# Toy quadcopter with propeller guards

**Who and why**
- Beginners, who learn to fly indoors and on calm days outdoors.
- They hit walls, break parts and give up. We want a craft that survives slow bumps and can be mended at home.

**What it is**
- A small four-rotor radio-controlled toy with guards for its propellers and a camera that sends live pictures to a phone.

**Targets**
- Flight time: 6 minutes in hover.
- Supply: 3.7 V, to suit our charger; 15.5 W in steady hover.
- Total thrust: at least 1.4 times the weight with a part-used battery.
- Control range: 40 m in the open, in the licence-free 2.4 GHz band.
- The pilot can tell the front from the back in flight.

**Size and mass**
- Ready to fly, it fits a carton space of 330 x 330 x 60 mm.
- No more than 130 g with battery.

**Use and abuse**
- Flying into a flat wall at 0.5 m/s must not bring the blades into contact with it.
- A blocked rotor must not overheat anything.
- Dry air, 5 to 35 °C.
- Electric toy safety to IEC 62115.

**Service**
- The battery is changed by hand, without tools.
- Parts that break in a crash can be replaced one at a time with a small screwdriver.

**Volume**
- 100,000 a year.

**Open**
- Layout, drive, materials, processes and suppliers are for the design team to choose.

# The design

## What 130 g and 6 minutes ask of the rotors

The nominal mass is 100 g. A tally of the pieces comes nearer 115 g, so I use 115 g for the flight sums. Each rotor then holds 0.28 N in hover.

Ideal hover power is T^1.5 / √(2ρA). For a 140 mm propeller that is 0.78 W, or 3.1 W for four. The 15.5 W budget therefore allows an overall efficiency of 20 %, which small brushed motors can reach.

| Choice | Taken | Rejected | What settles it |
|---|---|---|---|
| Rotor | 140 mm, geared | 65 mm on the motor shaft | Ideal power rises by 140/65 to 6.7 W, so about 33 W from the battery: under 4 minutes |
| Rotor size | 140 mm | 156 mm, filling the carton | Full-throttle torque grows from 6.8 to 7.6 mN m, against a drive peak of 8 |
| Airframe | Four separate arms | One moulding with arms | It would measure 236 mm from corner to corner over the pods, and one broken arm would scrap it |
| Guard | Outboard bow | Full ring | Four rings of the same rod weigh about 14 g, the bows about 7 g; a wall only meets the outer side |

The rotor axes stand on a 148 mm square, which leaves 8 mm between neighbouring propeller discs. Diagonal propellers turn the same way and neighbours turn opposite ways, so their torques cancel.

## Six to one, beside the shaft

At full throttle a propeller needs 6.8 mN m at 5,700 rpm. The 8.5 x 20 mm coreless motor gives 8 / 6 = 1.3 mN m at its peak, so it can't drive the propeller directly. A 9-tooth pinion on a 54-tooth gear, module 0.4, asks 6.8 / 6 = 1.1 mN m of it at 34,200 rpm.

| At each rotor | Needed | Drive gives |
|---|---|---|
| Hover, 4,000 rpm | 3.4 mN m | 5.5 continuous |
| Full throttle | 6.8 mN m | 8 peak |

Full throttle is thus for short climbs only.

The motor stands 12.65 mm inboard of the rotor axis, pinion down. The gear's rim covers 2.7 mm of the can's width, so the can could not pass it downward. It goes in from above instead, under a screwed cap. A driver reaches that screw through a vent in the cup and a hole in the gear.

The rotor shaft runs at 1.46 mm in two brass bushings of 1.5 mm bore. The tooth load is about 0.7 N. With a 6.1 mm overhang and a 13.8 mm span, the lower bushing carries 0.7 x 19.9 / 13.8 = 1.0 N, or 0.27 MPa on 1.5 x 2.5 mm. At 5,700 rpm the shaft slides at 0.44 m/s, which makes 0.12 MPa m/s; how long a drop of oil lasts at that is to be tested. Thrust goes through the gear's hub into the lower flange, with 0.2 mm end play.

## Arms that come off

All four arms are the same part. Each is an upper half carrying dome, motor tower and shaft support, closed below by a cup that continues as the arm's lower channel; the two rear cups also carry a small foot. Full thrust of 0.56 N acts 80 mm from the root screw, a moment of 45 N mm. The arm deepens to 9 mm at the root to carry it.

One screw alone would let the arm swing toward its neighbour. A 2.6 mm dowel on the belly, 7.5 mm outboard of the screw, and a cheek behind the screw limit that to about 1 degree.

## Guards that give way first

The guard's bow reaches 83 mm from the rotor axis. A wall square to the craft meets it 4.8 mm before the 70 mm blade tips. It is polypropylene, held by two split pegs of unequal diameter, so it fits only bow up. I estimate that it folds at about 5 N and the arm yields at about 6 N; both need testing.

## Body, battery and wiring

The belly is the base, the frame closes the arm notches and carries the flight board, and the canopy covers it. The board floats in two silicone grommets, which keep gear noise from the inertial sensor.

The pack is a 550 mAh pouch: 0.55 Ah / 4.2 A = 7.9 minutes to empty. Its 25C rating allows 13.75 A, and full throttle takes 8 A. It slides in through a tail door with a finger-operated catch.

Motor leads leave the can's top, pass down a duct, run inside the arm and rise through eyes in the frame. Plugs for motors, switch, lamps and video have two, three, four and five poles, so a wider plug can't enter a socket, and a narrower one can't reach both live poles. The video board stands above air inlets in the belly, with a flat cable to the camera under the nose. Two lamps mark the front.

A motor held still would draw about 5.7 A, and 5.7² x 0.5 Ω = 16 W in its winding. The controller's program, which is still to be written, must limit each motor to 2.2 A and stop all four within 0.1 s. A resettable fuse would be no back-up: it trips at 5.2 A, and a winding 50 K warmer draws only 3.7 / (0.65 + 0.1) = 4.9 A. Each motor must therefore be fed through an electronic fuse, a chip on the flight board that latches off at 3 A. It has a MOSFET of its own, so it also works when the motor's has shorted. At full throttle it drops 2 A x 35 mΩ = 0.07 V, which costs about 3 % of the thrust. Its level and delay are to be tested on a blocked rotor, and also in starts and climbs, where a false trip would drop the craft. Under 3 A it doesn't trip: with the program's limit failed, a motor blocked at part throttle could go on taking up to 3² x 0.6 = 5.4 W. The controller's watchdog must therefore turn all four motors off if the program hangs, and a block at part throttle is to be tested too. A watchdog doesn't notice a failed current sensor, though: a cut-off for that case has to be worked out before release.

## Materials and tools at 100,000 a year

| Pieces | Material | Process and what it asks |
|---|---|---|
| Belly, frame, canopy, grille, camera housing, door, arms, motor caps, pod cups | ABS | Injection moulding; walls about 1 mm, drafted ribs and bosses, few slides |
| Guards, propellers, hub caps | PP | Injection moulding; tough and springy for bumps and snaps |
| Gear, hex drive | Acetal | Injection moulding; bores in line with the draw |
| Pinion | PA6 | Injection moulding; gate on the axis |
| Bushings | Brass C360 | Turning and knurling |
| Rotor shafts | Stainless steel 304 | Wire, cut, knurled and ground |
| Flight board | FR4 | Etched, placed and reflowed |

Motors, pack, camera, video board, switch, lamps, connectors, grommets and 22 screws are bought.

## Building and mending it

1. Press the bushings into each arm; fit motor, cap, gear with shaft, hex drive and cup.
2. Load the belly with switch, camera, video board and grille; screw in the arms and drop in the door.
3. Add frame, flight board, plugs and canopy.
4. Push in the guards; fit propellers, screws and hub caps; slide in the pack.

A propeller needs one screw, a guard none. A motor comes out upward with gear and shaft in place, but its arm must be removed and opened to free the leads, and for that the canopy and frame come off first.

## Check against the brief

The model below still lacks these changes, which hold up its release: the new hex drive, the electronic fuses (it still has resettable ones), their enabling by the switch, the cut-off for a failed current sensor, stiffer arms, and guards whose reach and stiffness have been worked out.

| Target | Verdict |
|---|---|
| 330 x 330 x 60 mm | Met: about 298 x 298 x 54.5 mm over guards and hub caps |
| 130 g | Met on paper: 100 g nominal, about 115 g by tally; to be weighed |
| 6 minutes | To be tested; uses 76 % of the pack |
| 3.7 V, 15.5 W | Voltage met by one 3.7 V cell, but whether our charger takes its BT2.0 plug is still to be asked; 4.2 A x 3.7 V = 15.5 W, to be tested |
| Thrust 1.4 times weight | To be tested; 4 x 57 / 115 = 2.0 fresh, estimated 1.6 with a sagging cell, both less about 3 % for the electronic fuses |
| 40 m range | To be tested with the 31 mm wire aerial |
| Live picture, visible front | Camera and lamps are provided; the picture is to be tested, and in daylight also whether the lamps tell front from back |
| Wall at 0.5 m/s | To be tested: 14 mJ shared by two guards needs a mean 1.5 N each over 4.8 mm in level flight; the blades stand about 10 mm above the guard, so 10 degrees of tilt toward the wall takes nearly 2 mm of that. A springy guard would then end at about 4.8 N, next to the 5 N at which it folds, so its reach and stiffness have to be worked out first |
| Blocked rotor, IEC 62115 | To be tested, also with the program's limit off, at full and at part throttle, and with the motor's MOSFET shorted |
| 5 to 35 °C | To be tested; the can may reach about 70 °C beside ABS |
| Battery by hand | Met: the catch overlaps the door by 0.8 mm and yields to a finger at about 5 N; the pack has a pull tab, and its plug no latch |
| Broken parts one at a time, by screwdriver | Missed in part: propellers, guards, shells and complete arms with their drives can be changed so, but gear, rotor shaft and bushings are pressed in and need more than a screwdriver. Spare arms come with their bushings pressed in. The hex drive must be clamped by a screw, so that gear and shaft come out as one spare; the clamp adds a screw to each rotor and a cross bore to the mould, may raise the propeller by no more than the 5.5 mm left in the carton, must run in balance and has to be worked out |
| 100,000 a year | Not shown yet: the processes suit it, but cavities and cycle times, for 400,000 arms among others, and assembly time have to be worked out |

Weak spots:

- The arms' first modes lie at an estimated 60 to 73 Hz, and hover is 4,000 / 60 = 67 Hz. The propellers must be balanced, and the arm made stiffer until its modes lie clear of hover; this stays open.
- The guards stop slow bumps only.
- The arms keep about 1 degree of sideways play, which takes about 2 of the 8 mm between propellers.

A switch that only turned off the regulator would leave a rotor turning if its motor's MOSFET had shorted. The switch must therefore also enable the four electronic fuses, so that they cut the pack from the motors when it is off. Unplugging the pack is still the only hard isolation.

design.py (build123d, millimetres) builds the pieces and their assembly, and ends with product, the parts list, where each made piece names the folder of its shop programs. Its other words: bodies: what moves as one, the first standing still; joins: how the copies of a body hold; joints: a tree, each at 0 in the pose drawn; after: joints that move first; holds_by: the pair that keeps a setting, or hand, or load; flexible: thin and springy; stops: copies that meet at the end of a range; couples: gears, screws, belts and cables; cables: drawn only; order: each copy with the way it comes from, and how far; show: about six seconds of the product at work; limbs: a latch, tab or flap that bends as part of its piece; yearly: how many are made in a year; spec: the ratings, loads, sizes and flows of such a product; drives: what moves each axis; balances: it walks, flies, swims or balances. Part 1 of 3:

FILE: design.py
"""Toy quadcopter with propeller guards. The nose points to -y; the four belly feet stand on z = 0."""
import math
from functools import cache

from build123d import *


# ---- Mouldings and screws
WALL = 0.9
DRAFT = 0.6  # ribs and bosses, degrees
PLAY = 0.1  # between mouldings
SCREW_D, SCREW_L = 1.7, 6  # thread-forming shell screws
SMALL_SCREW_D, SMALL_SCREW_L, SMALL_PILOT_D, SMALL_BOSS_D = 1.4, 4, 1.1, 3.2  # at the propellers and the pods
PILOT_D, CLEAR_D, BOSS_D, HEAD_ROOM_D = 1.3, 2, 3.6, 3.8
SEAT = 1  # plastic under a screw's head
ROOT_R, TIGHT_R = WALL / 2, 0.3  # inside corners: half a wall, and less in narrow places

# ---- Layout: name, side in x, side in y, blade angle, hand (+1 anticlockwise from above)
ROTOR_XY = 74
ROTORS = [("front left", 1, -1, 49, -1), ("front right", -1, -1, -43.5, 1), ("rear right", -1, 1, 48, -1), ("rear left", 1, 1, -45, 1)]
ARM_REACH = ROTOR_XY * math.sqrt(2)

# ---- Drive; heights are above the floor
MODULE, PINION_TEETH, GEAR_TEETH, SHIFT, BACKLASH = 0.4, 9, 54, 0.3, 0.04
RATIO = GEAR_TEETH / PINION_TEETH
MOTOR_X = -(MODULE * (PINION_TEETH + GEAR_TEETH) / 2 + 0.05)
MOTOR_D, MOTOR_L, MOTOR_SHAFT_D, MOTOR_SHAFT_L, MOTOR_NOSE = 8.5, 20, 1, 2.6, 0.5  # 8520 coreless motor, ordered with its shaft cut back from 5
MOTOR_Z = 19.4  # the can's front face
MOTOR_TOP = MOTOR_Z + MOTOR_L
PINION_L, PINION_BORE, PINION_FLOOR = 2.55, 0.96, 0.6  # the shaft stops on the bore's floor
PINION_Z = MOTOR_Z - MOTOR_SHAFT_L - PINION_FLOOR
GEAR_Z, GEAR_FACE, GEAR_RIM_R, GEAR_HUB_D, GEAR_HUB_L = 17, 1.5, 9.2, 3.8, 5.4
GEAR_HOLE_D, GEAR_HOLE_R = 4, 5.7
WIRE_D, JOURNAL_D, SHAFT_TIP_D, SHAFT_L, KNURL_L, KNURL_GRIP = 1.5, 1.46, 1.4, 25, 4, 0.08  # rotor shaft
SHAFT_Z = GEAR_Z + WALL
BUSH_BORE, BUSH_D, BUSH_L, BUSH_FLANGE_D, BUSH_FLANGE, BUSH_CHAMFER = 1.5, 4, 2, 4.7, 0.5, 0.3
PRESS, RIB_GRIP = 0.05, 0.08  # knurled bushings, lamps and lens in their seats; the motor between its ribs
END_PLAY = 0.2  # left when the shaft stands on the floors of both bores, the gear's and the hex drive's
HEX_Z, HEX_AF, HEX_L, HEX_BASE_D, HEX_BASE = 38.9, 3.5, 8.3, 4.6, 0.8
HEX_TOP, HEX_BORE_L = HEX_Z + HEX_L, SHAFT_Z + SHAFT_L - HEX_Z
SPINDLE_BOTTOM = GEAR_Z + GEAR_HUB_L + END_PLAY + BUSH_FLANGE
SPINDLE_TOP = HEX_Z - BUSH_FLANGE
SPINDLE_D = 5.9

# ---- Propeller
PROP_R = 70
HUB_R, HUB_Z, HUB_BARREL, STEM_D = 4.5, 50, 2.5, 5.6
STEM_Z = HEX_Z + HEX_BASE + PLAY
CAP_RISE, CAP_SEAT_D, CAP_SEAT_W, CAP_HOLLOW_D, CAP_PILOT = 1.8, 6.5, 6, 4.4, 1.8  # the cap's rim lies above the ball's middle
HUB_TOP, HUB_FLOOR, HUB_RIM_R = HUB_Z + CAP_RISE, HEX_TOP + WALL, math.sqrt(HUB_R**2 - CAP_RISE**2)
PRONG_W, PRONG_T, PRONG_L, PRONG_BARB, PRONG_LIP = 2.2, 0.7, 3.55, 0.3, 2.5  # two prongs snap under lips in the hub
NAIL_W, NAIL_H = 4, 0.7  # notches in the hub's rim let a fingernail under the cap
STUB_W, STUB_H = 2, 0.6  # room in the cap's rim for the stub of the propeller's gate
BLADE_ROOT, BLADE_EDGE, CAMBER = 2.5, 0.6, 0.035
# radius, leading edge y and z, trailing edge y and z, thickness
BLADE_ROWS = [(BLADE_ROOT, 7, 49.1, -16.3, 42.4, 1.6), (37, 6.8, 49.2, -11, 43.9, 1.2), (72, 4.6, 49.1, -5.4, 46.3, 0.9)]
# corners of the blade seen from above: radius, y, corner radius
BLADE_PLAN = [(BLADE_ROOT, 3, 0), (8, 6.4, 8), (40, 6.2, 200), (PROP_R - 0.1, 4.2, 3), (PROP_R - 0.1, -5.1, 3), (13, -14.1, 11), (BLADE_ROOT, -2.5, 0)]

# ---- Arm and pod; x runs outward from the rotor axis
SEAM, ARM_TOP, ARM_W, ARM_CHAMFER, ARM_DRAFT = 27, 29, 11.4, 0.7, 1
ROOT_SCREW_XY = 17.3
ROOT_SCREW_X = ROOT_SCREW_XY * math.sqrt(2) - ARM_REACH
ARM_END = ROOT_SCREW_X - 3.3
DOWEL_X, DOWEL_D, DOWEL_H = ROOT_SCREW_X + 7.5, 2.6, 1.7  # a dowel of the belly stands in the cup's floor, and keeps the arm from swinging
DOWEL_CORE_D, DOWEL_CORE_DEPTH = 1, 4  # it is cored into its pad, so that the hull doesn't sink
CHEEK_X, CHEEK_Y, CHEEK_H, ROOT_RIB_T = ROOT_SCREW_X - 1, 7.6, 3, 1.2  # a cheek of the belly backs the arm behind its screw
ARM_KEEL = [(-8, 23.7), (-60, 20), (ARM_END, 20)]  # underside: x, z
ARM_BOTTOM = ARM_KEEL[-1][1]
SLOT_X, SLOT_L, SLOT_W, SLOT_DEPTH = -45.5, 36, 4, 4
POD_SCREW_X, POD_SCREW_Z, POD_BOSS_Z = -23, 23.8, 24.7
SPAR_Y, SPARS = 4.15, [(-36, -14.6), (-79, -56)]  # ribs that carry the slot's depth on to the tower and the root
TIE_X, TIE_W, TIE_Z, TIE_EYE_W, TIE_EYE_H, TIE_BAR, TIE_BITE = 12, 5.4, 21, 3.2, 1.9, 1.5, 0.5  # an eye on the dome snaps over a nose in the cup
POD_R, DOME_R, CUP_BOTTOM, CUP_DRAFT, CUP_FILLET = 13.5, 13.6, 15.6, 1, 1.2
DOME_Z = SEAM - math.sqrt(DOME_R**2 - POD_R**2)
COLLAR_D, COLLAR_TOP = 8.4, 39.4
SLIT_ANGLES, SLIT_W, SLIT_R, SLIT_Z = (22, 66, 110), 1.9, 7.8, 31.6
TOWER_R, LEAD_ROOM, TOWER_ROOF = 5.3, 0.8, 1
TOWER_TOP = MOTOR_TOP + LEAD_ROOM + TOWER_ROOF
TOWER_SEAM = MOTOR_TOP - 1  # under the motor's cap
EAR_X, EAR_Z, EAR_TOP = -5.2, 34.5, 39.8  # the cap's ear is the bridge to the collar, and takes a screw from below
DUCT_X, DUCT_W = -18.5, 3.2  # lead duct behind the motor
WINDOW_ANGLES, WINDOW_W, WINDOW_Z = (80, 128), 1.4, 31.5
SHUT_OFF = 3  # degrees, where steel shuts on steel in the windows
SADDLE_X, SADDLE_Z, SADDLE_D, GRIP_ANGLES = -10.8, 20.4, 11, (45, 149, -149, -45)
WELL_R, WELL_X = 5.5, -13.8
PINION_ROOM_D = 5.7
CUP_VENT_D, CUP_VENT_R = 4.6, 6  # a driver reaches the motor cap's screw through one vent and a hole of the gear
POD_FOOT_Z, POD_FOOT_W = 6.5, 12

# ---- Guard: half of the rod's centre line, from the pod to the middle of the bow
GUARD_LINE = [(9.5, 8.3, SEAM), (30, 17.8, SEAM), (50, 27.4, 29.2), (65, 33.3, 34), (75, 28.3, 37.3), (80, 16, 38.6), (81.2, 0, 38.9)]
GUARD_W, GUARD_H, YOKE_T, YOKE_H, PAD_ANGLES = 3.6, 2.8, 1.5, 3.2, (20, 54)
PAD_T, PAD_H, FLARE_L, FLARE = 2, 4.2, 9, 0.5  # each rod flares into a pad on the yoke
PEG_Y, PEG_GRIP, PEG_BARB, PEG_SLIT_X = 8.3, 0.04, 0.35, 8.7  # split pegs that snap behind the lugs
PEGS = [(PEG_Y, 3.5, 1.5), (-PEG_Y, 3, 1.2)]  # y, diameter, slit: unequal, so the guard fits only bow up
LUG_X, LUG_T = 5.6, 1.2

# ---- Body: half outlines from the nose to the tail
BELLY_Z, CHIN_Z, FRAME_TOP, BODY_DRAFT = 10, 25.6, 31.5, 2.5
BELLY_WALL, BELLY_CORNER_R = 1, 1
FLOOR, CHIN_FLOOR = BELLY_Z + BELLY_WALL, CHIN_Z + BELLY_WALL
NOSE_Y, TAIL_Y, BREAST_Y = -51.8, 46, -30
OUTLINE = [(16.2, NOSE_Y), (23.4, -46), (25, -15), (20.5, -9.5), (20.5, 9), (25, 14.5), (25, 34.3), (19, 39), (18, TAIL_Y)]
BREAST = (17, BREAST_Y)
HULL = [
    (ARM_BOTTOM, [(17, -29.7), (23.5, -35), (24.6, -15.1), (20.1, -9.6), (20.1, 9.1), (24.6, 14.6), (24.6, 34.1), (18.6, 38.8), (17.6, 45.6)]),
    (14.5, [(16, -29.3), (21.5, -30), (23.2, -15.5), (19.7, -10), (19.7, 9.5), (23.5, 15), (23.5, 32.5), (18.3, 38), (17.3, 45.3)]),
    (BELLY_Z, [(14, -25.2), (17.8, -24.8), (18.6, -16), (18.2, -10), (18.2, 9.5), (19, 16), (19, 31), (17.4, 37), (16.8, 45.1)]),
]
DECK = [(16.1, -51.6), (23.2, -45.9), (24.8, -15.1), (20.3, -9.6), (20.3, 9.6), (23.8, 14.9), (23.8, 33.6), (18.4, 38.4), (17.4, 45.2)]
FOOT_X, FOOT_Y, FOOT_ROOT_D, FOOT_TIP_D = 15, 22, 5.4, 3.2
BODY_SCREWS = [(x * side, y) for x, y in ((13, -38), (14, 30)) for side in (1, -1)]
BODY_SCREW_TIP = ARM_TOP - SEAT + SCREW_L
# canopy, in sections: y, half width at the base, half width and height of the shoulder, half width of the crown
CANOPY_ROWS = [(-53, 22.9, 22.4, 32.7, 16.3), (-15.1, 24.8, 24.1, 36.5, 15), (-9.6, 20.3, 19.9, 38.2, 14.9), (22, 19.7, 17.6, 40.6, 14.1), (45, 13.2, 12.2, 39.6, 11)]
CANOPY_TAIL, CROWN_R, CROWN_Y, CROWN_Z = 43.5, 370, 19, 43.3
CANOPY_WALL, CANOPY_CORNER_R, CANOPY_MITRES = 1, 0.7, (0, 0.4, 0.4, 0, 0)  # the inside of the step lies further forward, in walls
GRILLE_HALF, GRILLE_Z0, GRILLE_Z1, GRILLE_T = 15.6, 27.1, 34.2, 1.2
GRILLE_Y, GRILLE_TOP = NOSE_Y + 1.5, GRILLE_Z1 + 0.3
MESH_ROWS, MESH_COLUMNS, MESH_PITCH, MESH_RISE, MESH_L, MESH_H = 3, 10, 3, 2.1, 2, 1.1
LAMP_X, LAMP_Z, LAMP_SEAT_Y, LAMP_D = 19.4, (CHIN_FLOOR + FRAME_TOP) / 2, -46.2, 3  # T-1 lamp
LAMP_CUP_D, LAMP_SEAT_L = 3.9, 1.6  # each lamp stands in a round recess
CAMERA_R, CAMERA_Z, CAMERA_FRONT, BEZEL_D, LENS_D = 8, 20.2, -38, 11, 7
CAMERA_WALL, CAMERA_FACE, CAMERA_W = 1.1, 1.6, 8.5
HOOK_Y, HOOK_W, HOOK_BARB = -32.8, 4, 0.5
TENON_W, TENON_H = 9, 2.2  # on the housing's front wall; it stands in the chin and takes side loads
CAMERA_L, RIBBON_Y, RIBBON_T, RIBBON_SLOT = 6.3, -32.4, 0.15, (8, 2.8)  # the flat cable's slot is the housing's air outlet too
VIDEO_Y, VIDEO_Z, VIDEO_W, VIDEO_H, VIDEO_T = -26.2, 14.4, 28, 16, 1  # the Wi-Fi board stands in grooves behind the breast
INLET_Y, INLET_XS, INLET_L, INLET_W = -27, (3.2, 9.6), 5, 2  # air inlets under it

# ---- Battery bay, door and switch
PACK_W, PACK_L, PACK_T, PACK_FRONT = 20, 62, 5.5, -22.5  # 552060 pouch cell with its protection board
PACK_END, PACK_PLAY = PACK_FRONT + PACK_L, 0.3  # the length is the pack's greatest
BED_X, BED_Z = 8.2, FLOOR + 1.2  # two runners carry the pack clear over the door's catch
PACK_TOP = BED_Z + PACK_T
TAB_W, TAB_T, TAB_LAP, TAB_L, TAB_H = 10, 0.1, 15, 3.9, 13  # the pack's pull tab, stuck under it and folded up behind the door
RAIL_X, RAIL_H, SWELL = PACK_W / 2 + 0.5, 2, 0.6
FINGER_YS, FINGER_W, FINGER_LIP, FINGER_T = (-9, 9.5), 4, 2.2, 1.2
VENT_YS, VENT_L, VENT_W = (-16, -8, 0, 8, 16, 24), 11, 2.4
DOOR_Y, DOOR_T, DOOR_HALF, HINGE_Z, HINGE_D, HINGE_L = 44, 1.1, 11.1, 27.4, 1.8, 1.3
STAY_L, STAY_RISE, STOP_Z, GRIP_Z, GRIP_H = 7, 1.1, 22.5, 17, 0.8  # the door's stays meet posts at 90 degrees
CATCH_ROOT, CATCH_TIP, CATCH_W, CATCH_T, CATCH_H, CATCH_SLIT, CATCH_SWING = 31, 47.7, 12, 1.4, 1, 1, 5
STIRRUP_Y, STIRRUP_L, STIRRUP_T = 43.3, 3, 1.2  # a stirrup under the catch ends its swing
STIRRUP_Z = FLOOR - CATCH_T - (STIRRUP_Y + STIRRUP_L / 2 - CATCH_ROOT) * math.tan(math.radians(CATCH_SWING))
SWITCH_X, SWITCH_L, SWITCH_W, SWITCH_H, SWITCH_TRAVEL, SWITCH_PITCH = 14.2, 8.5, 3.7, 3.5, 2, 2.5  # stock slide switch
LEVER_L, LEVER_W, LEVER_H = 2, 1.5, 3
SWITCH_LEG_Y = SWITCH_L / 2 - 0.3
POWER_W, POWER_H, POWER_L, POWER_PLUG_L, POWER_PITCH = 6, 3, 6, 3.5, 2  # BT2.0 connector
POWER_X, POWER_Y, POWER_Z = -5, 20, PACK_TOP + POWER_H / 2  # it lies loose on the pack, and comes out of the door with it

# ---- Flight board
BOARD_HALF, BOARD_FRONT, BOARD_REAR, BOARD_T, BOARD_Z = 14, -24, 32, 1, 33.5
BOARD_HIP, BOARD_TAIL_HALF, BOARD_KEY, BOARD_SWAY = 22.5, 9, (13.9, 26), 0.4  # the board floats this far from all stops
BOARD_TOP = BOARD_Z + BOARD_T
DAMPER_D, DAMPER_NECK, DAMPER_BORE, DAMPER_T, DAMPER_SQUEEZE, WASHER_HEAD_D = 5.8, 4, 3, 1.5, 0.15, 5  # silicone grommets
DAMPER_Z, DAMPER_TOP = BOARD_Z + DAMPER_SQUEEZE - DAMPER_T, BOARD_TOP - DAMPER_SQUEEZE + DAMPER_T
BOARD_HOLES = [(0, -14.7), (0, 17)]
POWER_PADS, AERIAL_PAD = [(2.3, 22), (-2.3, 22)], (-12.2, -3.4)
RELIEF_Y, RELIEF_D = 29.8, 1.5  # the power leads loop through the board, which takes their pull
SOCKET_END, SOCKET_L, SOCKET_H, SOCKET_PITCH, SOCKET_IN = 1.5, 4.5, 1.4, 1.2, 3.3  # Molex Pico-EZmate 78171
POLE_COUNTS = {"Motor": 2, "Switch": 3, "Lamp": 4, "Video": 5}  # a plug fits only its own kind of socket; the leads take the outer two poles
POLE_SPANS = {kind: (poles - 1) * SOCKET_PITCH for kind, poles in POLE_COUNTS.items()}
SOCKET_X, SOCKET_Y, LAMP_SOCKET_X, FRONT_SOCKET_Y = BOARD_HALF - SOCKET_IN, 8, 8.4, BOARD_FRONT + SOCKET_IN
# kind, x, y, and the turn that points the mouth (-y) at the edge
SOCKETS = [
    *[("Motor", sx * SOCKET_X, sy * SOCKET_Y, sx * 90) for _, sx, sy, _, _ in ROTORS],
    *[("Lamp", side * LAMP_SOCKET_X, FRONT_SOCKET_Y, 0) for side in (1, -1)],
    ("Video", 0, FRONT_SOCKET_Y, 0),
    ("Switch", SOCKET_X, 0, 90),
]
FRAME_WINDOWS = [(-30.7, 42, 6.6), (-21.7, 42, 6.6), (-8.2, 29.2, 6.8), (0, 29.2, 5), (9.2, 29.2, 9), (27.5, 17, 14)]  # y, width, length
RISER_X, EYE_D, EYE_THROAT = BOARD_HALF + 2.7, 2.4, 0.9  # eyes in the deck hold the leads up while the board goes in
FRAME_FRONT, BEAM_HALF, BEAM_Z = -41.5, 11.5, 27.5
LEAD_D, POWER_LEAD_D, PLUG_GRIP = 0.7, 1.2, 0.04  # AWG 28 and AWG 22, thin-walled

UP = (Align.CENTER, Align.CENTER, Align.MIN)
DOWN = (Align.CENTER, Align.CENTER, Align.MAX)
CUT = Mode.SUBTRACT


# ---- Features
def slope(degrees):
    return math.tan(math.radians(degrees))


def polar(radius, degrees):
    return radius * math.cos(math.radians(degrees)), radius * math.sin(math.radians(degrees))


def mirrored(half):
    return [*half, *((-x, y) for x, y in reversed(half))]


def inset(half, distance):
    """A half outline with every edge moved inward."""
    ring, moved = [Vector(*p) for p in mirrored(half)], []
    for k in range(len(half)):
        a, b = (Vector(0, 0, 1).cross(edge).normalized() for edge in (ring[k] - ring[k - 1], ring[k + 1] - ring[k]))
        corner = ring[k] + (a + b) * (distance / (1 + a.dot(b)))
        moved.append((corner.X, corner.Y))
    return moved


def profile(plane, corners):
    """A polygon on a plane; a third number rounds that corner."""
    with BuildSketch(plane) as sketch:
        Polygon(*[c[:2] for c in corners], align=None)
        for corner in corners:
            if len(corner) > 2 and corner[2]:
                fillet(sketch.vertices().sort_by_distance(corner[:2])[0], corner[2])
    return sketch.sketch


def level(z, half):
    return profile(Plane.XY.offset(z), mirrored(half))


def across(y):
    """The plane at y, with the sketch's x and y along the product's x and z."""
    return Plane.XZ.offset(-y)


def post(x, y, root, tip, d, draft=DRAFT, mode=Mode.ADD):
    """A round boss or cored hole of diameter d at its tip, drafted toward its root."""
    with BuildSketch(Plane.XY.offset(root)) as foot:
        with Locations((x, y)):
            Circle(d / 2 + abs(tip - root) * slope(draft))
    with BuildSketch(Plane.XY.offset(tip)) as head:
        with Locations((x, y)):
            Circle(d / 2)
    if draft:
        loft([foot.sketch, head.sketch], ruled=True, mode=mode)
    else:
        extrude(foot.sketch, tip - root, mode=mode)


def rib(x, y, root, tip, along_x, along_y, draft=DRAFT, radius=0, mode=Mode.ADD):
    """A rib or cored pocket of the given size at its tip, drafted toward its root."""
    grow, ends = abs(tip - root) * slope(draft), []
    for z, more in ((root, grow), (tip, 0)):
        with BuildSketch(Plane.XY.offset(z)) as end:
            with Locations((x, y)):
                if radius:
                    RectangleRounded(along_x + 2 * more, along_y + 2 * more, radius + more)
                else:
                    Rectangle(along_x + 2 * more, along_y + 2 * more)
        ends.append(end.sketch)
    loft(ends, ruled=True, mode=mode)


def creases(part, hollow):
    """The edges at which two faces meet at an angle: the inside corners, or else the ridges."""
    sides = {}
    for face in part.faces():
        for edge in face.edges():
            sides.setdefault(edge, []).append((edge % 0.5, face.normal_at(edge @ 0.5)))
    turns = {edge: pair[0][1].cross(pair[1][1]).dot(pair[0][0]) for edge, pair in sides.items() if len(pair) == 2}
    return ShapeList(edge for edge, sine in turns.items() if (-sine if hollow else sine) > slope(1))


def between(edges, low, high):
    """Those whose middle lies between two heights."""
    return edges.filter_by(lambda edge: low + 0.01 < (edge @ 0.5).Z < high - 0.01)


def arm_place(sx, sy):
    return Location((sx * ROTOR_XY, sy * ROTOR_XY, 0), (0, 0, math.degrees(math.atan2(sy, sx))))


def involute_gear(teeth, shift):
    """Spur teeth of 20 degrees, one of them on +x."""
    pressure, pitch_r = math.radians(20), MODULE * teeth / 2
    base_r, tip_r, root_r = pitch_r * math.cos(pressure), pitch_r + MODULE * (1 + shift), pitch_r - MODULE * (1.25 - shift)
    thickness = MODULE * (math.pi / 2 + 2 * shift * math.tan(pressure)) - BACKLASH

    def half_angle(r):
        roll = math.acos(min(base_r / r, 1))
        return math.degrees(thickness / (2 * pitch_r) + math.tan(pressure) - pressure - math.tan(roll) + roll)

    start_r = max(base_r, root_r)
    radii = [start_r + (tip_r - start_r) * part for part in (0, 0.4, 1)]
    with BuildSketch() as wheel:
        with BuildLine():
            for k in range(teeth):
                middle, following = 360 * k / teeth, 360 * (k + 1) / teeth
                for side in (-1, 1):
                    ThreePointArc(*[polar(r, middle + side * half_angle(r)) for r in radii])
                    if root_r < base_r:
                        Line(*[polar(r, middle + side * half_angle(base_r)) for r in (root_r, base_r)])
                Line(polar(tip_r, middle - half_angle(tip_r)), polar(tip_r, middle + half_angle(tip_r)))
                Line(polar(root_r, middle + half_angle(root_r)), polar(root_r, following - half_angle(root_r)))
        make_face()
    return wheel.sketch


# ---- Arm, with the pod's dome, the motor tower and the shaft's spindle
def arm_half_width(z):
    return ARM_W / 2 - abs(z - SEAM) * slope(ARM_DRAFT)


def arm_section(x, z, wall=0):
    """The arm across x, from the seam up or down to z."""
    way = math.copysign(1, z - SEAM)
    z, edge = z - way * wall, ARM_CHAMFER - wall / 2
    knee = arm_half_width(z - way * edge) - wall
    return profile(Plane.YZ.offset(x), mirrored([(ARM_W / 2 - wall, SEAM), (knee, z - way * edge), (knee - edge, z)]))


def dome(radius):
    with BuildPart() as ball:
        with Locations((0, 0, DOME_Z)):
            Sphere(radius, rotation=(0, 0, 180))
        split(bisect_by=Plane.XY.offset(SEAM))
    return ball.part


@cache
def tower_skin():
    with BuildPart() as hood:  # over the leads
        rib((DUCT_X + MOTOR_X + 1) / 2, 0, SEAM, TOWER_TOP, MOTOR_X + 1 - DUCT_X + 2 * WALL, DUCT_W + 2 * WALL, radius=1.5)
        fillet(hood.edges().group_by(Axis.Z)[-1], 1.1)
    with BuildPart() as tower:
        post(MOTOR_X, 0, SEAM, MOTOR_TOP + TOWER_ROOF, 2 * TOWER_R)
        fillet(tower.edges().group_by(Axis.Z)[-1], WALL)
        add(hood.part)
    return tower.part


@cache
def arm_skin():
    with BuildPart() as skin:
        add(tower_skin())
        split(bisect_by=Plane.XY.offset(TOWER_SEAM), keep=Keep.BOTTOM)
        add(dome(DOME_R))
        extrude(arm_section(ARM_END, ARM_TOP), -ARM_END - POD_R / 2, dir=(1, 0, 0))
        post(0, 0, COLLAR_TOP - 2, COLLAR_TOP, COLLAR_D, draft=8)
    return skin.part


@cache
def arm_room():
    with BuildPart() as room:
        add(dome(DOME_R - WALL))
        extrude(arm_section(ARM_END, ARM_TOP, WALL), -ARM_END - POD_R / 2, dir=(1, 0, 0))
    return room.part


def grip_rib():
    """A crush rib: the bore is drafted, the rib's crest is not."""
    with BuildPart() as crest:
        extrude(profile(Plane.YZ.offset((MOTOR_D - RIB_GRIP) / 2), mirrored([(0.15, MOTOR_Z), (0.35, MOTOR_TOP)])), 0.6, dir=(1, 0, 0))
    return crest.part


def lead_duct():
    with BuildPart() as duct:
        rib((DUCT_X + MOTOR_X + 1) / 2, 0, SEAM, MOTOR_TOP + LEAD_ROOM, MOTOR_X + 1 - DUCT_X, DUCT_W, radius=0.6)
    return duct.part


@cache
def motor_room():
    """The seat of the 8520 can, and the way of its leads."""
    with BuildPart() as room:
        post(MOTOR_X, 0, MOTOR_Z, TOWER_SEAM, MOTOR_D + PLAY)
        for angle in GRIP_ANGLES:
            add(Pos(MOTOR_X, 0) * Rot(0, 0, angle) * grip_rib(), mode=CUT)
        add(lead_duct())
    return room.part


@cache
def arm_openings():
    """What is sunk into the arm from above: slot, dome slits, tower windows and mouth, the seats of the cap's ear and the upper bushing."""
    with BuildPart() as openings:
        rib(SLOT_X, 0, ARM_TOP, ARM_TOP - SLOT_DEPTH, SLOT_L, SLOT_W - 0.2, draft=1.5, radius=SLOT_W / 2 - 0.2)
        fillet(openings.edges().group_by(Axis.Z)[0], ROOT_R)
        for side in (1, -1):
            for angle in SLIT_ANGLES:
                add(Rot(0, 0, side * angle) * notch(SLIT_R, POD_R, SLIT_W, SLIT_Z, 1))
            for angle in WINDOW_ANGLES:
                add(Pos(MOTOR_X, 0) * Rot(0, 0, side * angle) * notch(MOTOR_D / 2 - 0.25, TOWER_R + 0.6, WINDOW_W, WINDOW_Z, SHUT_OFF))
        post(MOTOR_X, 0, TOWER_SEAM, TOWER_SEAM - 0.6, MOTOR_D - 0.2, draft=30)
        post(EAR_X, 0, COLLAR_TOP, EAR_Z, SMALL_BOSS_D + 2 * PLAY, draft=1.5)
        post(0, 0, COLLAR_TOP, SPINDLE_TOP, BUSH_FLANGE_D + 0.7, draft=5)
        post(0, 0, SPINDLE_TOP, SPINDLE_TOP - BUSH_CHAMFER, BUSH_D - PRESS, draft=30)
        post(0, 0, SPINDLE_TOP, SPINDLE_TOP - BUSH_L - 0.2, BUSH_D - PRESS, draft=0)
    return openings.part


def notch(start, end, width, bottom, draft):
    with BuildPart() as cutter:
        rib((start + end) / 2, 0, TOWER_TOP + 1, bottom, end - start, width, draft=draft, radius=0.3)
    return cutter.part


def lugs(play=0):
    """The two sockets that hang into the cup and take the guard's pegs."""
    with BuildPart() as pair:
        with BuildSketch(Plane.YZ.offset(LUG_X - 1)):
            for y, d, _ in PEGS:
                with Locations((y, SEAM)):
                    Circle(d / 2 + WALL + play)
                    Trapezoid(d + 2 * (WALL + play) + 0.2, 8, 90.7, align=(Align.CENTER, Align.MIN))
        extrude(amount=POD_R - LUG_X + 1)
        split(bisect_by=Plane((LUG_X - play, 0, SEAM), z_dir=(1, 0, slope(2 * ARM_DRAFT))))
    return pair.part


def cored_lugs():
    """Each lug keeps a plate at its back and a pad at the wall, so the dome doesn't sink."""
    with BuildPart() as pockets:
        rib(LUG_X + LUG_T + POD_R / 2, 0, TIE_Z, COLLAR_TOP, POD_R, 2 * PEG_Y + 1.2)
        post(0, 0, TIE_Z, COLLAR_TOP, 2 * POD_R - 3.4, mode=Mode.INTERSECT)
    return lugs() - pockets.part


def side_holes(reach=POD_R):
    """The holes of the guard's pegs, and the tie's eye."""
    with BuildPart() as pins:
        with BuildSketch(Plane.YZ.offset(reach)):
            for y, d, _ in PEGS:
                with Locations((y, SEAM)):
                    Circle((d - PEG_GRIP) / 2)
        extrude(amount=LUG_X - 0.4 - reach)
        with BuildSketch(Plane.YZ.offset(reach)):
            with Locations((0, TIE_Z)):
                Rectangle(TIE_EYE_W, TIE_EYE_H, align=(Align.CENTER, Align.MIN))
        extrude(amount=TIE_X - WALL - 0.4 - reach)
    return pins.part


def spars():
    """They hang inside the cup's channel, locate it, and keep the leads in their lanes."""
    with BuildPart() as ribs:
        for start, end in SPARS:
            for side in (1, -1):
                rib((start + end) / 2, side * SPAR_Y, ARM_TOP - WALL / 2, ARM_BOTTOM, end - start, WALL, draft=0.5)
                rib((start + end) / 2, side * (ARM_W / 2 - WALL), ARM_TOP - WALL + 0.05, SEAM, end - start - 0.2, WALL, draft=0)
        fillet(creases(ribs.part, hollow=True).filter_by(lambda edge: edge.length > ARM_W).group_by(Axis.Z)[0], TIGHT_R)
        keel = [(x, z + WALL + 0.35) for x, z in ARM_KEEL]
        extrude(profile(Plane.XZ, [*keel, (ARM_END, ARM_TOP), (keel[0][0], ARM_TOP)]), ARM_W, both=True, mode=Mode.INTERSECT)
    return ribs.part


def spindle():
    """Its root flares into the dome's wall."""
    foot, root = SPINDLE_D / 2, SPINDLE_D / 2 + (COLLAR_TOP - SPINDLE_BOTTOM) * slope(DRAFT)
    with BuildPart() as boss:
        with BuildSketch(Plane.XZ.rotated((0, 0, 180))) as half:
            with Locations((0, DOME_Z)):
                Circle(DOME_R - WALL / 2)
                Circle(DOME_R - WALL + 0.02, mode=CUT)
            Polygon((0, SPINDLE_BOTTOM), (foot, SPINDLE_BOTTOM), (root, COLLAR_TOP), (0, COLLAR_TOP), align=None)
            Polygon((0, SPINDLE_BOTTOM), (root + 1, SPINDLE_BOTTOM), (root + 1, COLLAR_TOP), (0, COLLAR_TOP), align=None, mode=Mode.INTERSECT)
            fillet(half.vertices().sort_by_distance((root, DOME_Z + DOME_R - 2 * WALL, 0))[0], ROOT_R)
        revolve(axis=Axis.Z)
    return boss.part


def under_dome(part):
    """The part, cut off in the middle of the dome's wall."""
    return part & (dome(DOME_R - WALL / 2) + Solid.make_cylinder(POD_R - WALL / 2, SEAM))


@cache
def make_arm():
    ceiling, tie_face, tie_tip = ARM_TOP - WALL / 2, TIE_X - PLAY, TIE_Z - TIE_BAR
    with BuildPart() as saddle:
        post(MOTOR_X, 0, SEAM, SADDLE_Z, SADDLE_D)
        rib(SADDLE_X + TOWER_R / 2, 0, SEAM, SADDLE_Z, TOWER_R, 3 * TOWER_R, mode=Mode.INTERSECT)
    with BuildPart() as tie:
        rib(tie_face - WALL / 2, 0, COLLAR_TOP, tie_tip, WALL, TIE_W, draft=0.5)
        chamfer(tie.edges().group_by(Axis.Z)[0].sort_by(Axis.X)[-1], TIE_BITE + 0.05)
        rib(tie_face + 0.5, 0, COLLAR_TOP, SEAM, 1.6, TIE_W - 0.4, draft=0.5)  # roots the tie in the dome
    with BuildPart() as bridge:
        post(MOTOR_X, 0, COLLAR_TOP, SEAM, SADDLE_D + 2 * (SEAM - SADDLE_Z) * slope(DRAFT))  # motor sleeve
        add(spindle())
        rib(EAR_X, 0, COLLAR_TOP, EAR_Z - SEAT, 5.6, SMALL_BOSS_D + 1, draft=0.5)  # seat of the cap's ear
        for side in (1, -1):  # webs that hold the centre distance; the driver passes between them
            rib(EAR_X + 0.3, side * (SMALL_BOSS_D + 0.3 + WALL) / 2, COLLAR_TOP, SEAM - 1.5, 7, WALL, draft=0.5)
        fillet(between(creases(bridge.part, hollow=True), SEAM, COLLAR_TOP).filter_by(lambda edge: abs((edge @ 0.5).Y) < SMALL_BOSS_D / 2 + 0.3), TIGHT_R)
    with BuildPart() as well:  # round the slot
        rib(SLOT_X, 0, ceiling, ARM_TOP - SLOT_DEPTH - WALL, SLOT_L + 2 * WALL, SLOT_W - 0.2 + 2 * WALL, draft=1.5, radius=SLOT_W / 2 - 0.2 + WALL)
        fillet(well.edges().group_by(Axis.Z)[0], ROOT_R + WALL)
    with BuildPart() as arm:
        add(arm_skin())
        add(arm_room(), mode=CUT)
        add(under_dome(bridge.part))
        fillet(between(arm.edges(Select.NEW), ARM_TOP, COLLAR_TOP).filter_by(lambda edge: abs((edge @ 0.5).X - EAR_X) < 1), TIGHT_R)  # the webs' roots
        add([under_dome(cored_lugs()), under_dome(tie.part), saddle.part, cored_lugs() & cup_bowl()])
        add(well.part)
        fillet(arm.edges(Select.NEW), TIGHT_R)
        add(spars())
        fillet(arm.edges(Select.NEW).filter_by(lambda edge: edge.length > ARM_W and abs((edge @ 0.5).Y) < SPAR_Y), TIGHT_R)
        for x, tip, d in ((POD_SCREW_X, POD_BOSS_Z, SMALL_BOSS_D), (ROOT_SCREW_X, ARM_BOTTOM + WALL, BOSS_D)):
            post(x, 0, ceiling, tip, d)
            fillet(arm.edges(Select.NEW), ROOT_R)
        post(POD_SCREW_X, 0, POD_BOSS_Z, POD_SCREW_Z + SMALL_SCREW_L + 0.5, SMALL_PILOT_D, mode=CUT)
        post(ROOT_SCREW_X, 0, ARM_BOTTOM + WALL, ARM_TOP - WALL, PILOT_D, mode=CUT)
        add(motor_room(), mode=CUT)
        add(arm_openings(), mode=CUT)
        add(side_holes(), mode=CUT)
        post(EAR_X, 0, EAR_Z - SEAT, EAR_Z, SMALL_SCREW_D + 0.3, draft=0, mode=CUT)
        post(0, 0, SPINDLE_BOTTOM, SPINDLE_TOP, BUSH_D - 0.7, mode=CUT)
        post(0, 0, SPINDLE_BOTTOM, SPINDLE_BOTTOM + BUSH_L + 0.2, BUSH_D - PRESS, draft=0, mode=CUT)
        post(0, 0, SPINDLE_BOTTOM, SPINDLE_BOTTOM + BUSH_CHAMFER, BUSH_D - PRESS, draft=30, mode=CUT)
    return arm.part


@cache
def make_motor_cap():
    """With the cap off, the motor and its leads come out upward, past the gear."""
    rim = TOWER_SEAM + PLAY
    with BuildPart() as ear:
        rib(EAR_X - 1.3, 0, rim, EAR_TOP, SMALL_BOSS_D + 2.6, SMALL_BOSS_D, draft=1.5, radius=SMALL_BOSS_D / 2 - 0.05)
        fillet(ear.edges().group_by(Axis.Z)[-1], 0.4)
    with BuildPart() as cap:
        add(tower_skin())
        split(bisect_by=Plane.XY.offset(rim))
        add(ear.part)
        post(EAR_X, 0, rim, EAR_Z, SMALL_BOSS_D - 0.1, draft=0.5)
        post(EAR_X, 0, EAR_Z, EAR_TOP - TOWER_ROOF, SMALL_PILOT_D, draft=0.5, mode=CUT)
        post(MOTOR_X, 0, rim, MOTOR_TOP, MOTOR_D + 0.2, draft=5, mode=CUT)
        add(lead_duct(), mode=CUT)
    return cap.part


# ---- Pod cup, with the arm's lower channel
@cache
def cup_bowl(wall=0):
    bottom = CUP_BOTTOM + wall
    with BuildPart() as bowl:
        post(0, 0, SEAM, bottom, 2 * (POD_R - wall - (SEAM - bottom) * slope(CUP_DRAFT)), draft=CUP_DRAFT)
        fillet(bowl.edges().group_by(Axis.Z)[0], CUP_FILLET - wall)
    return bowl.part


@cache
def cup_skin(wall=0):
    bottom = CUP_BOTTOM + wall
    radius = WELL_R - wall - (SEAM - bottom) * slope(ARM_DRAFT)
    with BuildPart() as skin:
        rib(WELL_X / 2, 0, SEAM, bottom, 2 * radius - WELL_X, 2 * radius, draft=ARM_DRAFT, radius=radius - 0.2)  # motor well
        fillet(skin.edges().group_by(Axis.Z)[0], CUP_FILLET - wall)
        add(cup_bowl(wall))
        loft([arm_section(x, z, wall) for x, z in ARM_KEEL], ruled=True)
    return skin.part


def cup_openings():
    """What is sunk into the cup from below: the well of the pod screw's head, and the window under the tie's nose."""
    with BuildPart() as openings:
        post(POD_SCREW_X, 0, ARM_BOTTOM, POD_SCREW_Z, SMALL_BOSS_D - 0.2)
        sections, top = [], TIE_Z + 0.05
        for z, lean in ((top, 0), (CUP_BOTTOM, (top - CUP_BOTTOM) * slope(SHUT_OFF)), (POD_FOOT_Z, 0.4)):
            inner, outer, half = TIE_X - 2 - lean, TIE_X + 0.03 + (top - z) * slope(0.5), TIE_EYE_W / 2 - PLAY + lean
            sections.append(profile(Plane.XY.offset(z), [(inner, -half), (outer, -half), (outer, half), (inner, half)]))
        loft(sections, ruled=True)
    return openings.part


@cache
def make_front_pod_cup():
    nose, nose_z = TIE_X - PLAY - TIE_BITE, TIE_Z + 0.05
    with BuildPart() as inside:  # three ribs keep the motor from slipping out of mesh; the boss takes the arm's as a pilot
        rib(MOTOR_X - WELL_R / 2 - 1, 0, CUP_BOTTOM + WALL / 2, MOTOR_Z - 2 * PLAY, WELL_R, WALL)
        rib(MOTOR_X - 1, 0, CUP_BOTTOM + WALL / 2, MOTOR_Z - 2 * PLAY, WALL, 2 * WELL_R)
        post(POD_SCREW_X, 0, ARM_BOTTOM, POD_BOSS_Z + 0.8, SMALL_BOSS_D + 2 * (PLAY + WALL))
        rib(TIE_X + 1.1, 0, CUP_BOTTOM + WALL / 2, SEAM, 2, 2 * TIE_W, draft=0.5)  # a flat behind the tie
        ramp = [(nose, nose_z), (TIE_X + 0.4, nose_z), (TIE_X + 0.4, TIE_Z + TIE_EYE_H + 0.5), (nose, nose_z + 0.3)]
        extrude(profile(Plane.XZ, ramp), TIE_EYE_W / 2 - 2 * PLAY, both=True)
        add(cup_skin(WALL / 2), mode=Mode.INTERSECT)
    with BuildPart() as cup:
        add(cup_skin())
        add(cup_skin(WALL), mode=CUT)
        add(inside.part)
        post(MOTOR_X, 0, MOTOR_Z, CUP_BOTTOM, PINION_ROOM_D, mode=CUT)
        with Locations((0, 0, CUP_BOTTOM)), PolarLocations(CUP_VENT_R, 5, start_angle=180):
            Cylinder(CUP_VENT_D / 2, WALL, align=UP, mode=CUT)
        add(cup_openings(), mode=CUT)
        post(POD_SCREW_X, 0, SEAM, POD_BOSS_Z, SMALL_BOSS_D + 2 * PLAY, draft=5, mode=CUT)
        post(POD_SCREW_X, 0, POD_BOSS_Z, POD_SCREW_Z, SMALL_SCREW_D + 0.3, draft=0, mode=CUT)
        post(ROOT_SCREW_X, 0, ARM_BOTTOM + WALL, ARM_BOTTOM, CLEAR_D, draft=0, mode=CUT)
        post(DOWEL_X, 0, ARM_BOTTOM + WALL, ARM_BOTTOM, DOWEL_D + 2 * PLAY, draft=0, mode=CUT)
        add(lugs(PLAY), mode=CUT)
        inner = ARM_W / 2 - WALL
        for start, end in SPARS:  # a lead-in for the spars, which clears their fillets
            extrude(profile(Plane.YZ.offset(start - 0.5), mirrored([(inner - PLAY, SEAM - TIGHT_R - PLAY), (inner + TIGHT_R, SEAM)])), end - start + 0.5, dir=(1, 0, 0), mode=CUT)
    return cup.part


@cache
def make_rear_pod_cup():
    rim, top = POD_R - (SEAM - CUP_BOTTOM) * slope(CUP_DRAFT), CUP_BOTTOM + CUP_FILLET
    with BuildPart() as foot:
        post(0, 0, top, POD_FOOT_Z, 2 * (rim - (CUP_BOTTOM - POD_FOOT_Z) * slope(CUP_DRAFT)) - 0.1, draft=CUP_DRAFT)
        post(0, 0, POD_FOOT_Z, top, 2 * (rim - 1.6), draft=1, mode=CUT)
        extrude(profile(Plane.YZ, mirrored([(POD_FOOT_W / 2 - 2, POD_FOOT_Z), (POD_FOOT_W / 2, top)])), POD_R, dir=(1, 0, 0), mode=Mode.INTERSECT)
        add([cup_bowl(WALL / 2), cup_openings()], mode=CUT)
    with BuildPart() as cup:
        add([make_front_pod_cup(), foot.part])
    return cup.part


# ---- Guard
def split_peg(d, slit):
    """Along x. The barbs go in on 18 degrees and let go on 38."""
    radius, crest, tip = d / 2, LUG_X - 0.55, LUG_X - 2.3
    barb = profile(Plane.XZ, [(LUG_X, 0), (LUG_X, radius - 0.4), (crest + 0.05, radius), (crest - 0.1, radius), (tip, radius - 0.55), (tip, 0)])
    with BuildPart() as peg:
        with BuildSketch(Plane.YZ.offset(crest)):
            Circle(radius)
        extrude(amount=POD_R - crest)
        with Locations((0, PEG_BARB), (0, -PEG_BARB)):
            add(revolve(barb, Axis.X, mode=Mode.PRIVATE))
        with BuildSketch():
            SlotOverall(2 * PEG_SLIT_X, slit)
        extrude(amount=d, both=True, mode=CUT)
    return peg.part


def rod_section(line, distance, more=0):
    heading = line.tangent_at(distance, position_mode=PositionMode.LENGTH)
    with BuildSketch(Plane(line.position_at(distance, position_mode=PositionMode.LENGTH), x_dir=Vector(0, 0, 1).cross(heading), z_dir=heading)) as section:
        Ellipse(GUARD_W / 2 + 2 * more, GUARD_H / 2 + more)
    return section.sketch


@cache
def make_guard():
    with BuildLine() as centre:
        Spline(*GUARD_LINE, *[(x, -y, z) for x, y, z in GUARD_LINE[-2::-1]])
    line, (pad_start, pad_end) = centre.edge(), PAD_ANGLES
    with BuildPart() as guard:
        sweep(rod_section(line, FLARE_L), path=line.trim(FLARE_L / line.length, 1 - FLARE_L / line.length))
        for neck, root in zip(guard.faces().filter_by(GeomType.PLANE).sort_by(Axis.Y), (line.length - 0.5, 0.5)):
            loft([rod_section(line, root, FLARE), neck], ruled=True)
        post(0, 0, SEAM - PAD_H, SEAM + PAD_H, 2 * POD_R + YOKE_T, draft=0, mode=CUT)
        for start, arc, thick, high in ((-pad_start - 1, 2 * pad_start + 2, YOKE_T, YOKE_H), *[(a, pad_end - pad_start, PAD_T, PAD_H) for a in (pad_start, -pad_end)]):
            with BuildSketch(Plane.XZ.rotated((0, 0, start))):  # the yoke and its pads lie against the pod
                with Locations((POD_R + thick / 2, SEAM)):
                    RectangleRounded(thick, high, 0.6)
            revolve(axis=Axis.Z, revolution_arc=arc)
        with BuildPart():
            for y, d, slit in PEGS:
                with Locations((0, y, SEAM)):
                    add(split_peg(d, slit))
            post(0, 0, SEAM - PAD_H, SEAM + PAD_H, 2 * POD_R + PAD_T, draft=0, mode=Mode.INTERSECT)
    return guard.part


# ---- Rotor
def camber_line(row, lift_edge=0, lift_middle=0):
    _, lead_y, lead_z, trail_y, trail_z, _ = row
    middle = ((lead_y + trail_y) / 2, (lead_z + trail_z) / 2 + CAMBER * (lead_y - trail_y) + lift_middle)
    return (lead_y, lead_z + lift_edge), middle, (trail_y, trail_z + lift_edge)


@cache
def blade():
    with BuildPart() as aerofoil:
        for row in BLADE_ROWS:
            back, face = (camber_line(row, side * BLADE_EDGE / 2, side * row[5] / 2) for side in (1, -1))
            with BuildSketch(Plane.YZ.offset(row[0])):
                with BuildLine():
                    ThreePointArc(*back)
                    Line(back[2], face[2])
                    ThreePointArc(*face[::-1])
                    Line(face[0], back[0])
                make_face()
        loft()
        extrude(profile(Plane.XY.offset(STEM_Z), BLADE_PLAN), 2 * (HUB_TOP - STEM_Z), dir=(0, 0, 1), mode=Mode.INTERSECT)
    return aerofoil.part


def cap_seat():
    """The well in the hub that takes the screw and the cap; the prongs lie on its two flats."""
    with BuildPart() as well:
        post(0, 0, HUB_TOP, HUB_FLOOR, CAP_SEAT_D, draft=0.5)
        rib(0, 0, HUB_TOP, HUB_FLOOR, 2 * HUB_R, CAP_SEAT_W, draft=0.5, mode=Mode.INTERSECT)
    return well.part


def lip_windows():
    """They run up beside the stem and leave two lips in the well."""
    lip, flat, outer = HUB_TOP - PRONG_LIP, CAP_SEAT_W / 2, CAP_SEAT_W / 2 + PRONG_BARB + 0.2  # their steel leaves two flats on the stem
    with BuildPart() as windows:
        for side in (1, -1):
            corners = [(flat - 0.48, STEM_Z), (outer + 0.1, STEM_Z), (outer, lip), (flat - 0.1, lip), (flat - 0.4, HUB_FLOOR)]
            extrude(profile(Plane.YZ, [(side * y, z) for y, z in corners]), PRONG_W / 2 + 0.3, both=True)
        rib(0, 0, STEM_Z, lip, PRONG_W + 2 * PLAY, 2 * HUB_R, draft=0.5, mode=Mode.INTERSECT)
    return windows.part


@cache
def make_propeller_ccw():
    waist = HUB_Z - HUB_BARREL
    with BuildPart() as propeller:
        with BuildSketch(Plane.XZ.rotated((0, 0, 60))):
            with BuildLine():
                Polyline((HUB_RIM_R, HUB_TOP), (0, HUB_TOP), (0, STEM_Z), (STEM_D / 2, STEM_Z), (STEM_D / 2 + 0.1, waist - 2))
                RadiusArc((STEM_D / 2 + 0.1, waist - 2), (HUB_R, waist), -2.6)
                Line((HUB_R, waist), (HUB_R, HUB_Z))
                RadiusArc((HUB_R, HUB_Z), (HUB_RIM_R, HUB_TOP), -HUB_R)
            make_face()
        revolve(axis=Axis.Z)
        with PolarLocations(0, 2):
            add(blade())
        with BuildSketch(Plane.XY.offset(STEM_Z)):
            RegularPolygon((HEX_AF + PLAY) / 2, 6, major_radius=False)
        extrude(amount=HEX_TOP - STEM_Z, mode=CUT)
        add(cap_seat(), mode=CUT)
        add(lip_windows(), mode=CUT)
        rib(0, 0, HUB_TOP, HUB_TOP - NAIL_H, 2 * HUB_R + 1, NAIL_W, draft=10, mode=CUT)
        post(0, 0, HUB_FLOOR, HEX_TOP, SMALL_SCREW_D + 0.2, draft=0, mode=CUT)
    return propeller.part


@cache
def make_propeller_cw():
    with BuildPart() as propeller:
        add(mirror(make_propeller_ccw(), Plane.XZ, mode=Mode.PRIVATE))
    return propeller.part


def stub_room(reach=HUB_R):
    with BuildPart() as room:
        with Locations((0, CAP_SEAT_W / 2 - 0.05, HUB_TOP)):
            Box(STUB_W, reach, STUB_H, align=(Align.CENTER, Align.MIN, Align.MIN))
    return room.part

def make_hub_cap():
    """The barbs go in on 30 degrees and let go on 45."""
    flat, lip, tip = CAP_SEAT_W / 2, HUB_TOP - PRONG_LIP, HUB_TOP - PRONG_L
    face, crest = flat - 0.05, flat + PRONG_BARB
    prong = [(face, HUB_TOP), (face, lip + 0.05), (crest, lip - PRONG_BARB), (face - 0.08, tip), (face - PRONG_T + 0.15, tip), (face - PRONG_T, HUB_TOP)]
    with BuildPart() as pilots:
        post(0, 0, HUB_TOP, HUB_TOP - CAP_PILOT, CAP_SEAT_D - 2 * PLAY, draft=2)
        rib(0, 0, HUB_TOP, HUB_TOP - CAP_PILOT, 2 * HUB_R, PRONG_W + 0.2, draft=2, mode=Mode.INTERSECT)
    with BuildPart() as cap:
        with Locations((0, 0, HUB_Z)):
            Sphere(HUB_R, rotation=(0, 0, 45))
        split(bisect_by=Plane.XY.offset(HUB_TOP))
        with PolarLocations(0, 2):
            add(stub_room(), mode=CUT)
        add(pilots.part)
        hollow, roof = CAP_HOLLOW_D / 2, HUB_Z + HUB_R - 1
        revolve(profile(Plane.XZ, [(0, HUB_TOP - CAP_PILOT), (hollow, HUB_TOP - CAP_PILOT), (hollow - 0.1, roof, 1.2), (0, roof)]), Axis.Z, mode=CUT)
        for side in (1, -1):
            extrude(profile(Plane.YZ, [(side * y, z) for y, z in prong]), PRONG_W / 2, both=True)
    return cap.part


def make_hex_drive():
    with BuildPart() as drive:
        with BuildSketch():
            RegularPolygon(HEX_AF / 2, 6, major_radius=False)
        extrude(amount=HEX_L)
        chamfer(drive.edges().group_by(Axis.Z)[-1], 0.3)
        Cylinder(HEX_BASE_D / 2, HEX_BASE, align=UP)
        post(0, 0, 0, HEX_BORE_L, SHAFT_TIP_D - KNURL_GRIP, draft=0, mode=CUT)
        post(0, 0, 0, 0.3, SHAFT_TIP_D - KNURL_GRIP, draft=30, mode=CUT)
        post(0, 0, HEX_L, HEX_L + WALL - SMALL_SCREW_L - 0.5, SMALL_PILOT_D, draft=0, mode=CUT)  # pilot of the propeller screw
    return drive.part


def make_spur_gear():
    with BuildPart() as gear:
        extrude(involute_gear(GEAR_TEETH, -SHIFT), GEAR_FACE, dir=(0, 0, 1))
        post(0, 0, GEAR_FACE, WALL, 2 * GEAR_RIM_R, draft=3, mode=CUT)
        post(0, 0, WALL, GEAR_HUB_L, GEAR_HUB_D)
        fillet(gear.edges().filter_by_position(Axis.Z, WALL - 0.01, WALL + 0.01).filter_by(lambda edge: edge.is_closed), 0.4)
        with PolarLocations(GEAR_HOLE_R, 4):
            Cylinder(GEAR_HOLE_D / 2, WALL, align=UP, mode=CUT)
        post(0, 0, GEAR_HUB_L, SHAFT_Z - GEAR_Z, WIRE_D - KNURL_GRIP, draft=0, mode=CUT)
        post(0, 0, GEAR_HUB_L, GEAR_HUB_L - 0.3, WIRE_D - KNURL_GRIP, draft=30, mode=CUT)
    return gear.part


def make_pinion():
    with BuildPart() as pinion:
        extrude(involute_gear(PINION_TEETH, SHIFT), PINION_L, dir=(0, 0, 1))
        post(0, 0, PINION_L, PINION_FLOOR, PINION_BORE, draft=0, mode=CUT)
        post(0, 0, PINION_L, PINION_L - 0.3, PINION_BORE, draft=30, mode=CUT)
    return pinion.part


def shaft_profile(journal_d):
    """Radius and height; both ends are knurled, and the upper one is reduced to pass the bushings."""
    wire, journal, tip, step = WIRE_D / 2, journal_d / 2, SHAFT_TIP_D / 2, SHAFT_L - KNURL_L + 0.2
    shoulder = [(wire, KNURL_L), (journal, KNURL_L)] if journal < wire else []
    return [(0, 0), (wire - 0.15, 0), (wire, 0.3), *shoulder, (journal, step - 0.1), (tip, step), (tip, SHAFT_L - 0.3), (tip - 0.15, SHAFT_L), (0, SHAFT_L)]


def make_rotor_shaft():
    with BuildPart() as shaft:
        revolve(profile(Plane.XZ, shaft_profile(JOURNAL_D)), Axis.Z)
    return shaft.part


def make_bushing():
    """The flange stands on z = 0."""
    with BuildPart() as bushing:
        Cylinder(BUSH_D / 2, BUSH_FLANGE + BUSH_L, align=UP)
        chamfer(bushing.edges().group_by(Axis.Z)[-1], BUSH_CHAMFER)
        Cylinder(BUSH_FLANGE_D / 2, BUSH_FLANGE, align=UP)
        Cylinder(BUSH_BORE / 2, BUSH_FLANGE + BUSH_L, align=UP, mode=CUT)
    return bushing.part


# ---- Belly
def rim_at(z, wall=0):
    return inset(OUTLINE, wall + (ARM_TOP - z) * slope(BODY_DRAFT))


@cache
def belly_skin(wall=0):
    chin = CHIN_Z + wall
    tub = inset([BREAST, *rim_at(chin)[1:]], wall)
    rises = (0, wall / 2, wall)
    with BuildPart() as skin:
        loft([level(z, rim_at(z, wall)) for z in (chin, ARM_TOP)], ruled=True)
        loft([level(chin, tub), *[level(z + rise, inset(half, wall)) for (z, half), rise in zip(HULL, rises)]], ruled=True)
    return skin.part


@cache
def belly_notches():
    """Where the arms, the door and the grille pass the rim."""
    with BuildPart() as pocket:
        rib((ARM_END - 55) / 2, 0, ARM_TOP, ARM_BOTTOM, -55 - ARM_END + 2 * PLAY, 2 * (arm_half_width(ARM_BOTTOM) + PLAY), draft=ARM_DRAFT)
    with BuildPart() as notches:
        add([arm_place(sx, sy) * pocket.part for _, sx, sy, _, _ in ROTORS])
        rib(0, TAIL_Y, ARM_TOP, FLOOR, 2 * (DOOR_HALF + 0.2), 2 * (TAIL_Y - DOOR_Y + PLAY))
        inner, outer, depth = GRILLE_HALF - 0.5, OUTLINE[1][0] - WALL - 0.1, 2 * (LAMP_SEAT_Y - NOSE_Y + PLAY)
        rib(0, NOSE_Y, ARM_TOP, GRILLE_Z0, 2 * GRILLE_HALF, depth, draft=0)
        for side in (1, -1):
            rib(side * (inner + outer) / 2, NOSE_Y, ARM_TOP, CHIN_FLOOR, outer - inner, depth, draft=0)
    return notches.part


@cache
def belly_openings():
    """What is sunk into the belly from below: screw wells, and the windows under the pack's fingers."""
    with BuildPart() as openings:
        for _, sx, sy, _, _ in ROTORS:
            post(sx * ROOT_SCREW_XY, sy * ROOT_SCREW_XY, BELLY_Z, ARM_BOTTOM - SEAT, HEAD_ROOM_D)
        for x, y in BODY_SCREWS:
            post(x, y, CHIN_Z if y < BREAST_Y else BELLY_Z, ARM_TOP - SEAT, HEAD_ROOM_D)
        fillet([well.edges().sort_by(Axis.Z)[-1] for well in openings.solids()], TIGHT_R)
        for y in FINGER_YS:
            for side in (1, -1):
                rib(side * (RAIL_X - FINGER_LIP / 2 - 0.3), y, BELLY_Z, PACK_TOP + SWELL, FINGER_LIP + 0.6, FINGER_W + 0.6, draft=3.2)
    return openings.part


def bay_side(side):
    """A rail of the battery bay, with the screw boss, the door's jamb and the fingers' posts that stand in it."""
    base, front, rear = BELLY_Z + WALL / 2, PACK_FRONT + 10, DOOR_Y - 1.5
    x, y = BODY_SCREWS[2]
    with BuildPart() as rail:
        rib(side * (RAIL_X + 0.65), (front + DOOR_Y - PLAY) / 2, base, BED_Z + RAIL_H, 1.15, DOOR_Y - PLAY - front)
        post(side * x, y, base, ARM_TOP, HEAD_ROOM_D + 2 * BELLY_WALL)
        fillet(creases(rail.part, hollow=True), BELLY_WALL / 2)
        split(bisect_by=across(rear), keep=Keep.TOP)
        rib(side * (DOOR_HALF + 0.8), DOOR_Y - 0.2, base, ARM_TOP, BELLY_WALL, 3.8)
        for y in FINGER_YS:
            rib(side * (RAIL_X + 0.7), y, base, PACK_TOP + SWELL + FINGER_T, 1.4, FINGER_W)
    return rail.part


def root_stay(sx, sy):
    """Under an arm: the dowel's pad on the hull and the cheek, each tied to the screw's boss. The arm's notch trims them."""
    base, place, reach = BELLY_Z + WALL / 2, arm_place(sx, sy), 4
    x, y, _ = (place * Pos(DOWEL_X, 0)).position
    with BuildPart() as web:
        rib((ROOT_SCREW_X + DOWEL_X) / 2, 0, base, ARM_BOTTOM, DOWEL_X - ROOT_SCREW_X, ROOT_RIB_T)
    with BuildPart() as cheek:
        rib(CHEEK_X, sx * sy * (CHEEK_Y + CLEAR_D / 2) / 2, base, ARM_BOTTOM + CHEEK_H, ROOT_RIB_T, CHEEK_Y - CLEAR_D / 2, radius=TIGHT_R)
    with BuildPart() as stay:
        rib(x + sx * reach / 2, y, base, ARM_TOP, reach + DOWEL_D, DOWEL_D, radius=DOWEL_D / 2 - PLAY)
        add(place * web.part)
        fillet(between(creases(stay.part, hollow=True), base, ARM_BOTTOM), BELLY_CORNER_R)
        add(place * cheek.part)
    return stay.part


def root_dowel():
    with BuildPart() as dowel:
        post(DOWEL_X, 0, ARM_BOTTOM, ARM_BOTTOM + DOWEL_H, DOWEL_D, draft=0)
        chamfer(dowel.edges().group_by(Axis.Z)[-1], 0.4)
    return dowel.part
